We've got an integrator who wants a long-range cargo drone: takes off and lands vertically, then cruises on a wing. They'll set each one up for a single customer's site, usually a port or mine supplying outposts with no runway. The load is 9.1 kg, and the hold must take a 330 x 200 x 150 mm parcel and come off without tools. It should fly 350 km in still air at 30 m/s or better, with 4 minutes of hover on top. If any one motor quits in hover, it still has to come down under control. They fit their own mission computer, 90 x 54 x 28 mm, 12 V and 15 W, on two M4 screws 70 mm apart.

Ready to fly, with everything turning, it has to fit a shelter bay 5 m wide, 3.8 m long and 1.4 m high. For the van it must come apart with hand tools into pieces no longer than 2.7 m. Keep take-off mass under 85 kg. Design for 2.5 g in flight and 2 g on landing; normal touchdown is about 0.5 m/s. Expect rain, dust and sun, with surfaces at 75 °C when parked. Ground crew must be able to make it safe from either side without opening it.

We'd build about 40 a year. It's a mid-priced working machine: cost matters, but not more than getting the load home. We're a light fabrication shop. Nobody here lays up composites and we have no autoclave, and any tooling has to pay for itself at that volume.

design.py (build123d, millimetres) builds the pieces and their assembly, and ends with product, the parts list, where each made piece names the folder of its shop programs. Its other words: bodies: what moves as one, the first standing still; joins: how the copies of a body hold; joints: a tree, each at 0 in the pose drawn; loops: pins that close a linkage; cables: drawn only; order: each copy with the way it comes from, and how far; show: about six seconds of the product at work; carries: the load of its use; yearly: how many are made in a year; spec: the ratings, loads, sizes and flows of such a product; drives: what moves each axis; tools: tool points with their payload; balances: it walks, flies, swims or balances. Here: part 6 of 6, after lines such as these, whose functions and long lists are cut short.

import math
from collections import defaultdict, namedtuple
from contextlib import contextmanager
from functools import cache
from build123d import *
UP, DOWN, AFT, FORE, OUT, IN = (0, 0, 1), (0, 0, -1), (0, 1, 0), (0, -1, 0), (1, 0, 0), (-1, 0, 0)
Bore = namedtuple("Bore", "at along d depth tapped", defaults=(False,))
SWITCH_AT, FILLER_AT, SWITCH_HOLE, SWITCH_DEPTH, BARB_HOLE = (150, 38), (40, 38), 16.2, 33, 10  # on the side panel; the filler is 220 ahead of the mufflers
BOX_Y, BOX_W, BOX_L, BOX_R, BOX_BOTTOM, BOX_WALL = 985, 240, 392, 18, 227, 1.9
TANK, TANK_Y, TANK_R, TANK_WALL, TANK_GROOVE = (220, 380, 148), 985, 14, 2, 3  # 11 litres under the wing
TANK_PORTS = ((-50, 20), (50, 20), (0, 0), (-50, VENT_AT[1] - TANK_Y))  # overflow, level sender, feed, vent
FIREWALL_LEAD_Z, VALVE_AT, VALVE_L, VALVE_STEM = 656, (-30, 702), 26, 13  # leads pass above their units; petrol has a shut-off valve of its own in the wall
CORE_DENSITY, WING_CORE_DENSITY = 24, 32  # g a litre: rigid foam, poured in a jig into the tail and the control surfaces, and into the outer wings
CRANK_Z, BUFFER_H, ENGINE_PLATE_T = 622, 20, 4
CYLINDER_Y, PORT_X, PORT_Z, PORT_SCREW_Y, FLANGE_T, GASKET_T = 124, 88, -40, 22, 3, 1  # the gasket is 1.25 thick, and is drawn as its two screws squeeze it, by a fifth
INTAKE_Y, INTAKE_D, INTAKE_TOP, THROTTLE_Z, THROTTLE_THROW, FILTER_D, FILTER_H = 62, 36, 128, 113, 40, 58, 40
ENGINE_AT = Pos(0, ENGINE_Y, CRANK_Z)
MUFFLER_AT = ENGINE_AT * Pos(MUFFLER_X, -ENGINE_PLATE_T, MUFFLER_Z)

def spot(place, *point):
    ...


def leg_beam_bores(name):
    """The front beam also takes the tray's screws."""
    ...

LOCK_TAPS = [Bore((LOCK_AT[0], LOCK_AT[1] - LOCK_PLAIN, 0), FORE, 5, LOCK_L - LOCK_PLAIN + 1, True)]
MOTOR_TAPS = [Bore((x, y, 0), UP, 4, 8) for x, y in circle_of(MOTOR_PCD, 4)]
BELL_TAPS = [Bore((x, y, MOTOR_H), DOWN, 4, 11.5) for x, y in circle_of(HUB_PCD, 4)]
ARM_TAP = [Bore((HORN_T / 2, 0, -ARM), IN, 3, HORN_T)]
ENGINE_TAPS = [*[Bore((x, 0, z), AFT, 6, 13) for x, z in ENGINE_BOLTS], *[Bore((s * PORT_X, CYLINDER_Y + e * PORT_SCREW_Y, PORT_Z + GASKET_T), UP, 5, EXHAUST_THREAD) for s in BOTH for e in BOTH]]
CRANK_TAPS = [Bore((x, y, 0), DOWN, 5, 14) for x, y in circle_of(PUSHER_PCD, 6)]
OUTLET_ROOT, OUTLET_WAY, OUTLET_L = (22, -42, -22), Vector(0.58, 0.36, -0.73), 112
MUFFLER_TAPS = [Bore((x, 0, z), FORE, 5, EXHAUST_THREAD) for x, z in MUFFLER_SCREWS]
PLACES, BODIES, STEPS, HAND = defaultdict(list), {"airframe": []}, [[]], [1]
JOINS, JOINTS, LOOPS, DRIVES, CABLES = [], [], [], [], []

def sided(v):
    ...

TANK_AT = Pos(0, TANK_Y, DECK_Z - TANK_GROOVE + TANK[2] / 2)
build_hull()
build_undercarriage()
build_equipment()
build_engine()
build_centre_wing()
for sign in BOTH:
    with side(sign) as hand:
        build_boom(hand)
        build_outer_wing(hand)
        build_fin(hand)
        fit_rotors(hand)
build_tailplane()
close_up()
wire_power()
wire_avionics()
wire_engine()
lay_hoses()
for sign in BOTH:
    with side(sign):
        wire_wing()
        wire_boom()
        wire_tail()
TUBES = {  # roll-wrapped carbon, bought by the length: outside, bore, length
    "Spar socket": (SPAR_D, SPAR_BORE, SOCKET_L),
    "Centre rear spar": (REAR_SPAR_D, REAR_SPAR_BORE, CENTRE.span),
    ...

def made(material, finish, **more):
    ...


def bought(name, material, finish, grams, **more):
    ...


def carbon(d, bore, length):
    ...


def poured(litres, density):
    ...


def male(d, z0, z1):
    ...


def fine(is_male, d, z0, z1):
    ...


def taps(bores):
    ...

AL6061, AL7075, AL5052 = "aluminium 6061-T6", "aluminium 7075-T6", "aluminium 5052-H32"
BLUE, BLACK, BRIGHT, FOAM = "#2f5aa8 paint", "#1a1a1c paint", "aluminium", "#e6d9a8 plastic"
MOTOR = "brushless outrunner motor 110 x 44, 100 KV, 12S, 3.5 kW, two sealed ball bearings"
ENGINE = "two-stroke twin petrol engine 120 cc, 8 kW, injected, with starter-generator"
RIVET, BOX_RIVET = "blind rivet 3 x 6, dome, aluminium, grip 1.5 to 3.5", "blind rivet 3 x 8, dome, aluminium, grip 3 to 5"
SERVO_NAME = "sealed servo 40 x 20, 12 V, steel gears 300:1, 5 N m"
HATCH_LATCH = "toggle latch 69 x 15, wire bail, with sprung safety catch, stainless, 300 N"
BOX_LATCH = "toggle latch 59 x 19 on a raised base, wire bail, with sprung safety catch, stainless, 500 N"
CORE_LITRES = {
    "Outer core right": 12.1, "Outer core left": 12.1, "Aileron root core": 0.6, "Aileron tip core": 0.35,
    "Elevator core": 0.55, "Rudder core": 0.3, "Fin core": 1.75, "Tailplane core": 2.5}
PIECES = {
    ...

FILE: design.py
    "Antenna well left": made("PA12", "light grey plastic"),
    "Aileron skin A": made("PC", BLUE),
    "Aileron skin B": made("PC", BLUE),
    "Elevator skin": made("PC", BLUE),
    "Rudder skin": made("PC", BLUE),
    "Aileron root rib": made("plywood", BLUE),
    "Aileron tip rib": made("plywood", BLUE),
    "Tail surface rib": made("plywood", BLUE),
    "Aileron horn": made(AL6061, BRIGHT),
    "Tail surface horn": made(AL6061, BRIGHT),
    "Aileron web": made("plywood", "birch"),
    "Elevator web": made("plywood", "birch"),
    "Rudder web": made("plywood", "birch"),
    "Aileron servo bay right": made("PA12", "light grey plastic"),
    "Aileron servo bay left": made("PA12", "light grey plastic"),
    "Elevator servo bay": made("PA12", "light grey plastic"),
    "Rudder servo bay": made("PA12", "light grey plastic"),
    "Servo carrier right": made("PA12", "light grey plastic"),
    "Servo carrier left": made("PA12", "light grey plastic"),
    "Servo cover": made("PA12", BLUE),
    "Access cover": made("PA12", BLUE),
    "Boom": made(AL6061, BLUE),
    "Boom doubler": made(AL5052, BRIGHT),
    "Boom clamp": made(AL6061, BRIGHT),
    "Boom nose": made("PA12", "black paint"),
    "Motor clamp": made(AL6061, BRIGHT),
    "Motor plate": made(AL6061, BLACK),
    "Rotor adapter": made(AL6061, BRIGHT),
    "Rotor plate": made(AL6061, BRIGHT),
    "Pod outer shell": made("PA12", "black paint"),
    "Pod inner shell": made("PA12", "black paint"),
    "Controller cover": made("PC-ABS", "#1a1a1c plastic"),
    "Saddle rib": made(AL7075, BRIGHT, threads=taps(LOCK_TAPS)),
    "Saddle front right": made("PA12", BLUE),
    "Saddle front left": made("PA12", BLUE),
    "Saddle rear right": made("PA12", BLUE),
    "Saddle rear left": made("PA12", BLUE),
    "Tail socket": made("PA12", "light grey plastic"),
    "Tail tube": made(AL6061, BRIGHT),
    "Fin skin A": made("PC", BLUE),
    "Fin skin B": made("PC", BLUE),
    "Tail former": made("PA12", "light grey plastic"),
    "Fin knee": made("PA12", "light grey plastic"),
    "Fin lower rib": made("plywood", BLUE),
    "Fin upper rib": made("plywood", BLUE),
    "Fin cap": made(AL6061, BRIGHT),
    "Tailplane upper skin": made("PC", BLUE),
    "Tailplane lower skin": made("PC", BLUE),
    "Tailplane rib": made("plywood", "birch"),
    "Tailplane middle rib": made("plywood", BLUE),
    "Tailplane end rib": made("plywood", BLUE),
    "Tail corner right": made("PA12", BLUE),
    "Tail corner left": made("PA12", BLUE),
    "Engine plate": made(AL6061, BLACK),
    "Header right": made("stainless steel 304", "stainless steel"),
    "Header left": made("stainless steel 304", "stainless steel"),
    "Header flange": made("stainless steel 304", "stainless steel"),
    "Pusher": made("cherry", "cherry"),
    "Pusher plate": made(AL6061, BRIGHT),
    "Leg beam": made(AL7075, BRIGHT, threads=taps(leg_beam_bores("Leg beam"))),
    "Rear leg beam": made(AL7075, BRIGHT, threads=taps(leg_beam_bores("Rear leg beam"))),
    "Keelson": made("plywood", "birch"),
    "Motor stator": bought(MOTOR, "electrical steel", "copper", 470, threads=taps(MOTOR_TAPS)),
    "Motor bell": bought(MOTOR, "aluminium", "aluminium", 130, threads=taps(BELL_TAPS)),
    "Motor magnet ring": bought(MOTOR, "steel", "blackened steel", 180),
    "Lift rotor CCW": bought("carbon propeller 36 x 12 inch, counter-clockwise", "carbon fibre", "#26262a paint", 175),
    "Lift rotor CW": bought("carbon propeller 36 x 12 inch, clockwise", "carbon fibre", "#26262a paint", 175),
    "Speed controller": bought("brushless speed controller 12S 100 A, isolated pulse input, potted, with two sockets", "aluminium", "dark grey paint", 140),
    "Controller plug": bought("keyed latching plug 34 x 18, two 5.5 mm crimp contacts of 100 A and 2 signal pins", "PA6", "yellow plastic", 14),
    "Motor plug": bought("keyed latching plug 38 x 18, three 5.5 mm crimp contacts of 100 A", "PA6", "black plastic", 17),
    "Engine": bought(ENGINE, "aluminium", "aluminium", 3100, threads=taps(ENGINE_TAPS)),
    "Crankshaft": bought(ENGINE, "steel", "steel", 600, threads=taps(CRANK_TAPS)),
    "Throttle lever": bought(ENGINE, "brass", "brass", 15, threads=taps(ARM_TAP)),
    "Air filter": bought("foam air filter, clamp-on, 36 mm NBR neck", "foam", "#1f8fd6 plastic", 25),
    "Filter clip": bought("stainless narrow-band screw clip for 42 mm, 5 wide", "stainless steel", "stainless steel", 6),
    "Muffler right": bought("canister muffler 102 x 260, inlet 22, right outlet", "aluminium", "blackened steel", 300, threads=taps(MUFFLER_TAPS)),
    "Muffler left": bought("canister muffler 102 x 260, inlet 22, left outlet", "aluminium", "blackened steel", 300, threads=taps(MUFFLER_TAPS)),
    "Engine buffer": bought("rubber buffer mount 25 x 20 M6, stud 18 mm and tapped hole, chloroprene", "steel and rubber", "black rubber", 29, threads=[male(6, 0, -18), *taps([Bore((0, 0, BUFFER_H), DOWN, 6, 6)])]),
    "Servo": bought(SERVO_NAME, "aluminium", "black plastic", 66),
    "Servo arm": bought(SERVO_NAME, "aluminium", "red paint", 6, threads=taps(ARM_TAP)),
    "Pushrod": bought("pushrod M3 with two ball ends, bore 4, 68 between centres", "stainless steel", "stainless steel", 7),
    "Shoulder screw": bought("shoulder screw 4 x 6, M3, 12.9", "alloy steel 12.9", "blackened steel", 1.7, threads=[male(3, -1.5, -7)]),
    "Hinge bush": bought("flanged plain bush 10 x 12 x 7, flange 18, plastic", "filled pa6 with solid lubricant", "dark grey plastic", 0.56),
    "Battery": bought("lithium polymer battery pack 12S 44.4 V 17.5 Ah 25C with protection, thermistor and a socket of two poles and two signal pins", "lithium cells", "dark grey plastic", 4500),
    "Main fuse": bought("covered fuse block 80 V, two ways of 350 A, four of 15 A and one of 1 A", "PBT", "red plastic", 150),
    "Contactor": bought("contactor 500 A, 900 A for 60 s, with precharge and terminal cover, coil 36 to 60 V with economiser", "PBT", "black plastic", 390),
    "Bus bar block": bought("covered two-pole distribution block 80 V, 700 A, eight ways fused at 80 A, slow", "PBT", "black plastic", 230),
    "Servo regulator": bought("servo regulator 18 to 60 V, out 12 V 20 A and 5 V 2 A", "aluminium", "red paint", 55),
    "Servo fuse block": bought("covered micro blade fuse block 32 V with return bar, three ways of 7.5 A and one of 1 A", "PBT", "black plastic", 16),
    "Battery monitor": bought("two-pack battery monitor 60 V, two 400 A shunts, voltage and two thermistor inputs, I2C", "PBT", "dark grey plastic", 70),
    "Flight controller": bought("flight controller 5 V with three supply inputs, three damped inertial units and barometer, two CAN ports, 8 pulse outputs, battery monitor port and analogue inputs", "aluminium", "orange paint", 110),
    "Mission computer": bought("embedded computer 12 V 15 W", "aluminium", "dark grey paint", 160),
    "Radio": bought("data radio 900 MHz with two antenna ports, 12 V 6 W", "aluminium", "aluminium", 60),
    "Engine controller": bought("potted engine control unit with shielded ignition, 12 V", "aluminium", "black paint", 160),
    "Generator rectifier": bought("potted starter-generator controller 500 W, 50 V, with enable and start inputs", "aluminium", "aluminium", 150),
    "Fuel pump": bought("sealed fuel pump with filter, regulator and return port, 12 V, 3 bar", "aluminium", "brass", 110),
    "Altimeter": bought("laser altimeter 5 V, 100 m", "ABS", "black plastic", 35),
    "Pitot probe": bought("pitot-static probe 8 x 290 with air data sensor", "aluminium", "aluminium", 40),
    "Satellite antenna": bought("satellite patch antenna with receiver and compass, 12 V, CAN", "ABS", "white plastic", 40),
    "Blade antenna": bought("blade antenna 900 MHz", "glass fibre", "white paint", 55),
    "Tail lamp": bought("LED beacon 12 V 2 W, white", "PC", "white plastic", 8),
    "Power plug": bought("sealed blind-mate plug, 8 x 100 A, 6 x 10 A, 12 signal pins and a coaxial contact, wipe 8 mm", "PBT", "orange plastic", 42),
    "Power socket": bought("sealed blind-mate socket, 8 x 100 A, 6 x 10 A, 12 signal pins and a coaxial contact, wipe 8 mm, insert floating 1 mm", "PBT", "orange plastic", 52),
    "Wing plug": bought("sealed blind-mate plug, 4 x 13 A and a coaxial contact", "PBT", "orange plastic", 9),
    "Wing socket": bought("sealed blind-mate socket, 4 x 13 A and a coaxial contact, insert floating 1 mm", "PBT", "orange plastic", 8),
    "Battery plug": bought("latching anti-spark battery plug, 2 x 350 A and 2 signal pins", "PBT", "yellow plastic", 55),
    "Bus plug": bought("keyed blind-mate plug without latch, 8 pins, 10 A, insert floating 0.5 mm", "brass", "nickel", 8),
    "Bus socket": bought("keyed blind-mate socket without latch, 8 pins, 10 A", "brass", "nickel", 6),
    "Fin socket": bought("keyed blind-mate socket without latch, right angle, 8 pins, 10 A", "PBT", "black plastic", 8),
    "Stop switch": bought("sealed panel push button 16 mm, latching, flush, two poles, 3 A 60 V", "stainless steel 304", "stainless steel", 16, threads=[fine(True, 16, 0, -15)]),
    "Switch nut": bought("panel nut M16 x 1, 18 across flats", "nickel brass", "nickel", 2.4, threads=[fine(False, 16, 0, 3)]),
    "Fuel coupling": bought("dry-break flush fuel coupling, M10 x 1, barb for 4 x 6 hose", "aluminium", "aluminium", 4, threads=[fine(True, BARB_HOLE, 0, -8)]),
    "Coupling nut": {"bought": "ISO4035 M10x1"},
    "Vent valve": bought("push-in tank vent with roll-over valve, opens at 0.1 bar over and 0.01 under, stem 7", "acetal", "white plastic", 2),
    "Level sender": bought("capacitive fuel level sender, probe 6 x 143, stem 7, 0 to 5 V", "aluminium", "aluminium", 18),
    "Fuel clunk": bought("tank clunk 9 x 35 with strainer, barb for 4 x 6 hose", "brass", "brass", 11),
    "Fuel valve": bought("normally closed solenoid valve for petrol, 12 V 2 W, 6 bar, bulkhead stem M10 x 1, barbs for 4 x 6 hose", "stainless steel", "stainless steel", 40, threads=[fine(True, BARB_HOLE, 0, -VALVE_STEM)]),
    "Header tank": bought("air-trap header tank 0.25 l with a felt pick-up in its middle, four barbs for 4 x 6 hose", "HDPE", "white plastic", 45),
    "Bay vent": bought("clamshell vent 34 x 37 with gauze, for a 20 mm hole", "ASA", BLUE, 2.5),
    "Exhaust gasket": bought("exhaust gasket, bore 20, holes 44 apart, squeezed from 1.25 to 1", "graphite", "dark grey paint", 1.5),
    "Exhaust coupler": bought("PTFE exhaust coupler 22 x 28 x 50", "PTFE", "white plastic", 25),
    "Coupler clip": bought("stainless spring band clip for 28 mm, 10 wide", "stainless steel", "stainless steel", 7),
    "Fuel fitting": bought("push-in tank fitting, stem 7, 3 mm bore, a barb for 4 x 6 hose at each end", "brass", "brass", 6),
    "Fuel bush": bought("NBR tank bush for a 10 mm hole and a 7 mm stem", "NBR rubber", "black rubber", 0.6),
    "Boom grommet": bought("rubber grommet for a 20 mm hole, groove 1.6, bore 17", "rubber", "black rubber", 0.6),
    "Saddle grommet": bought("rubber grommet for a 20 mm hole, groove 2.5, bore 17", "rubber", "black rubber", 0.7),
    "Firewall grommet": bought("rubber grommet for a 20 mm hole, groove 6, bore 17", "rubber", "black rubber", 1.1),
    "Frame grommet": bought("NBR grommet for a 20 mm hole, groove 4, bore 17", "NBR rubber", "black rubber", 0.9),
    "Foam end cap": bought("protective foam end cap for a 78 x 163 pack, 2 thick", "EVA foam", "black rubber", 3),
    "Heat shield": bought("self-adhesive heat shield, aluminium foil on glass cloth, 258 x 104 x 0.8", "glass fibre", "aluminium", 15),
    "Hatch seal": bought("self-adhesive closed-cell foam tape 4 x 1, 1720 long", "EPDM foam", "black rubber", 1.5),
    "Hatch latch": bought(HATCH_LATCH, "stainless steel", "blackened steel", 3.8),
    "Hatch latch lever": bought(HATCH_LATCH, "stainless steel", "blackened steel", 5.5),
    "Hatch latch bail": bought(HATCH_LATCH, "stainless steel", "blackened steel", 1.9),
    "Hatch latch catch": bought(HATCH_LATCH, "stainless steel", "blackened steel", 1.5),
    "Latch keeper": bought("catch plate for toggle latch, 9 wide, with lip, stainless, 300 N", "stainless steel", "blackened steel", 2.5),
    "Box latch": bought(BOX_LATCH, "stainless steel", "blackened steel", 8.6),
    "Box latch lever": bought(BOX_LATCH, "stainless steel", "blackened steel", 5),
    "Box latch bail": bought(BOX_LATCH, "stainless steel", "blackened steel", 3.1),
    "Box latch catch": bought(BOX_LATCH, "stainless steel", "blackened steel", 2.4),
    "Box keeper": bought("corner catch plate for toggle latch, 22 wide, with lip, stainless, 500 N", "stainless steel", "blackened steel", 9.3),
    "Box seal": bought("self-adhesive closed-cell foam tape 4 x 2, 1250 long", "EPDM foam", "black rubber", 2),
    "Skid cap": bought("glide end cap for 22 mm tube, 32 x 50, free bore 21.7, polyethylene", "HDPE", "black plastic", 21),
    "Bolt cap": bought("EPDM blanking plug for a 12 mm hole, head 15.5", "rubber", BLUE, 0.5),
    "Box foot": {"bought": "FOOT 28x6"},
    "Cap screw M3x8": {"bought": "ISO4762 M3x8"},
    "Cap screw M4x10": {"bought": "ISO4762 M4x10"},
    "Cap screw M4x16": {"bought": "ISO4762 M4x16"},
    "Cap screw M4x40": {"bought": "ISO4762 M4x40"},
    "Cap screw M4x55": {"bought": "ISO4762 M4x55"},
    "Cap screw M5x16": {"bought": "ISO4762 M5x16"},
    "Cap screw M5x30": {"bought": "ISO4762 M5x30"},
    "Cap screw M5x50": {"bought": "ISO4762 M5x50"},
    "Cap screw M5x60": {"bought": "ISO4762 M5x60"},
    "Cap screw M6x16": {"bought": "ISO4762 M6x16"},
    "Cap screw M6x20": {"bought": "ISO4762 M6x20"},
    "Cap screw M6x25": {"bought": "ISO4762 M6x25"},
    "Cap screw M6x40": {"bought": "ISO4762 M6x40"},
    "Cap screw M8x20": {"bought": "ISO4762 M8x20"},
    "Button screw M3x6": {"bought": "ISO7380 M3x6"},
    "Button screw M4x6": {"bought": "ISO7380 M4x6"},
    "Button screw M4x8": {"bought": "ISO7380 M4x8"},
    "Button screw M4x16": {"bought": "ISO7380 M4x16"},
    "Button screw M5x10": {"bought": "ISO7380 M5x10"},
    "Button screw M5x12": {"bought": "ISO7380 M5x12"},
    "Button screw M5x30": {"bought": "ISO7380 M5x30"},
    "Button screw M6x10": {"bought": "ISO7380 M6x10"},
    "Button screw M6x12": {"bought": "ISO7380 M6x12"},
    "Tapping screw": {"bought": "TAPPING 2.9x9.5"},
    "Lock nut M4": {"bought": "ISO10511 M4"},
    "Lock nut M5": {"bought": "ISO7040 M5"},
    "Lock nut M6": {"bought": "ISO7040 M6"},
    "Thin nut M3": {"bought": "ISO4035 M3"},
    "Clinch nut": {"bought": "CLINCH M4"},
    "Wave washer M6": {"bought": "DIN137 M6"},
    "Washer M6": {"bought": "ISO7089 M6"},
    "Large washer M8": bought("large washer M8, ISO 7093-1, 8.4 x 24 x 2, 300 HV", "zinc steel", "zinc steel", 6.2),
    "Wedge washer M5": bought("wedge-lock washer pair M5, 5.4 x 9 x 2, stainless, to 500 C", "stainless steel", "stainless steel", 0.6),
    "Dowel": {"bought": "ISO2338 8x35"},
    "Rivet nut": bought("blind rivet nut M4, flat head, sheet 0.5-3, steel", "zinc steel", "zinc steel", 1.38, threads=taps([Bore((0, 0, -5.5), DOWN, 4, 4.5)])),
    "Rivet body": bought(RIVET, "aluminium AlMg3.5", "aluminium", 0.13, set=True),
    "Rivet mandrel": bought(RIVET, "mild steel", "zinc steel", 0.17),
    "Box rivet body": bought(BOX_RIVET, "aluminium AlMg3.5", "aluminium", 0.15, set=True),
    "Box rivet mandrel": bought(BOX_RIVET, "mild steel", "zinc steel", 0.2),
    "Board spacer": {"bought": "STANDOFF M3x10"},
    "Centre spar": bought("carbon box tube 80 x 50 x 1.5, 1290 long, half of its plies at 45 degrees", "carbon fibre", "#1c1c1e paint", 750),
    **{name: poured(litres, WING_CORE_DENSITY if name.startswith("Outer") else CORE_DENSITY) for name, litres in CORE_LITRES.items()},
    **{name: carbon(*sizes) for name, sizes in TUBES.items()},
}
ROTORS = [joint["name"] for joint in JOINTS if joint["name"].endswith("rotor")]


def spin(turns):
    """Turns every lift rotor the way that it pulls upward."""
    return {name: 360 * turns * (1 if "rear" in name else -1) * (1 if "right" in name else -1) for name in ROTORS}


def controls(roll, pitch, yaw):
    return {"right aileron": roll, "left aileron": roll, "right elevator": pitch, "left elevator": -pitch, "right rudder": yaw, "left rudder": yaw}


product = {
    "name": "Long-range VTOL cargo drone",
    "yearly": 40,
    "pieces": {name: entry if "bought" in entry else {"folder": name.lower().replace(" ", "_"), **entry} for name, entry in PIECES.items()},
    "bodies": BODIES,
    "joins": JOINS,

    "joints": JOINTS,
    "loops": LOOPS,
    "drives": DRIVES,
    "tools": [{"on": "Cargo box-1", "at": [0, BOX_Y, BOX_BOTTOM + BOX_WALL], "payload_kg": 9.1}],
    "balances": True,
    "carries": [{"on": ["Cargo box-1"], "newtons": 90}],
    # Rails
    #   44.4 V, 280 A in hover and 670 A for seconds: each pack by its own 350 A plug and 350 A fuse, then the contactor and the bus bar block's eight 80 A ways.
    #   44.4 V, ahead of the contactor, by four 15 A fuses: starter-generator, supply board, left and right servo regulator. Pulling the battery plugs turns everything off.
    #   44.4 V, 1 A: the contactor's coil, by its own fuse on the supply board and both stop switches; no converter lies in its way.
    #   12 V left and 12 V right, 20 A each: the servo regulators. Each feeds its fuse block, from which aileron, rudder and elevator have their own 7.5 A fuse,
    #     pair of 1 mm2 cores and pair of 10 A pins, and the beacon its own 1 A fuse and pair. A short takes one surface; the elevator loses 0.65 V at its peak of 5 A.
    #   12 V engine and 12 V throttle, 5 A each: two converters behind one fuse of the supply board.
    #   12 V main, 5 A, with a fuse for the computer and one for the radio; 5 V, 2 A: two converters behind another fuse.
    #   The flight controller runs on any one of three 5 V feeds: the supply board's and the two servo regulators'.
    # Drives
    #   Lift motors (8), 84 A at most: each has its own fused way, pair of 6 mm2 silicone leads, pair of 100 A contacts in the dock and saddle plugs,
    #     speed controller and three phase leads of 6 mm2, with a latching plug at each end of the controller. In hover, at 50 A, the phase leads lose 16 W a metre and warm by 30 K.
    #     Each controller has its own pulse lead from the flight controller.
    #   Aileron, elevator and rudder servos (6), 5 A at most: each on a node board with 8.5 A plugs, on its own fused pair through the dock, saddle, wing, boom and fin plugs.
    #     Each side has its own CAN port, at 250 kbit/s: a line from the aileron's board to the elevator's, whose terminators are closed; no stub is over 1.5 m.
    #   Engine: ignition, injector, fuel pump, fuel valve and throttle servo on the engine controller, which has a serial lead from the flight controller
    #     and gives the starter-generator's controller its enable and start signals.
    # Inputs
    #   Battery monitor: a shunt in each pack's minus lead, the packs' voltage by a 1 A fuse, and both thermistors. Level sender: the fuel. Both go to the flight controller,
    #     which counts the charge, lands while 2 minutes of hover or 1 litre are left, and doesn't arm unless a loop through the last-mating pins of dock and saddle plugs is closed.
    #   Pitot probe and altimeter: flight controller. Satellite receivers with their compasses, 600 outboard of the lift leads: their side's bus. Beacons: the elevators' buses.
    #   Blade antennas: radio, each by one coaxial lead and the plugs' coaxial contacts.
    #   Stop switches: two poles each, in series. Either opens the contactor's coil and the engine controller's run input, and so cuts lift motors, ignition, starter and fuel.
    #     They make the aircraft safe to handle; while it runs it is stopped by radio, or by the flight controller if the link drops on the ground.
    # Fuel
    #   The tank is filled from a can by two dry-break hoses: in by the right coupling, through the header tank, which this bleeds, and the clunk, until it returns by the overflow and the left one.
    #   Clunk, header tank, pump, shut-off valve, injector; the regulator returns to the header tank, whose 0.25 l run the engine for 6 minutes at cruise should the clunk draw air.
    #   The tank breathes through its roll-over valve and the belly. Each hose end has a crimped ear clip
    "cables": CABLES,
    "order": STEPS[0],
    "show": [
        {"move": controls(20, 25, 25), "seconds": 0.6},
        {"move": controls(-20, -25, -25), "seconds": 0.8},
        {"move": {**controls(0, 0, 0), **spin(3), "throttle": -THROTTLE_THROW}, "seconds": 1.6, "steady": True},
        {"move": {**spin(6), "pusher": -1080, "throttle": THROTTLE_THROW, **controls(0, -12, 0)}, "seconds": 1.6, "steady": True},
        {"move": {"pusher": -2520, **controls(15, 0, 15)}, "seconds": 1.6, "steady": True}],
    "spec": {"size": [4290, 3280, 1175], "grams": 49300, "volts": 44.4, "watts": 12000, "flows": [
        {"of": "petrol", "in": sided(spot(TANK_AT, *TANK_PORTS[2], TANK[2] / 2 + 10)), "out": sided(spot(TANK_AT, *TANK_PORTS[0], TANK[2] / 2 + 10)), "bore": 3},
        {"of": "exhaust gas", "in": sided(spot(ENGINE_AT, PORT_X, CYLINDER_Y, PORT_Z + 5)), "out": sided(spot(MUFFLER_AT, *(Vector(OUTLET_ROOT) + OUTLET_WAY * (OUTLET_L - 5)))), "bore": 14}]},
}
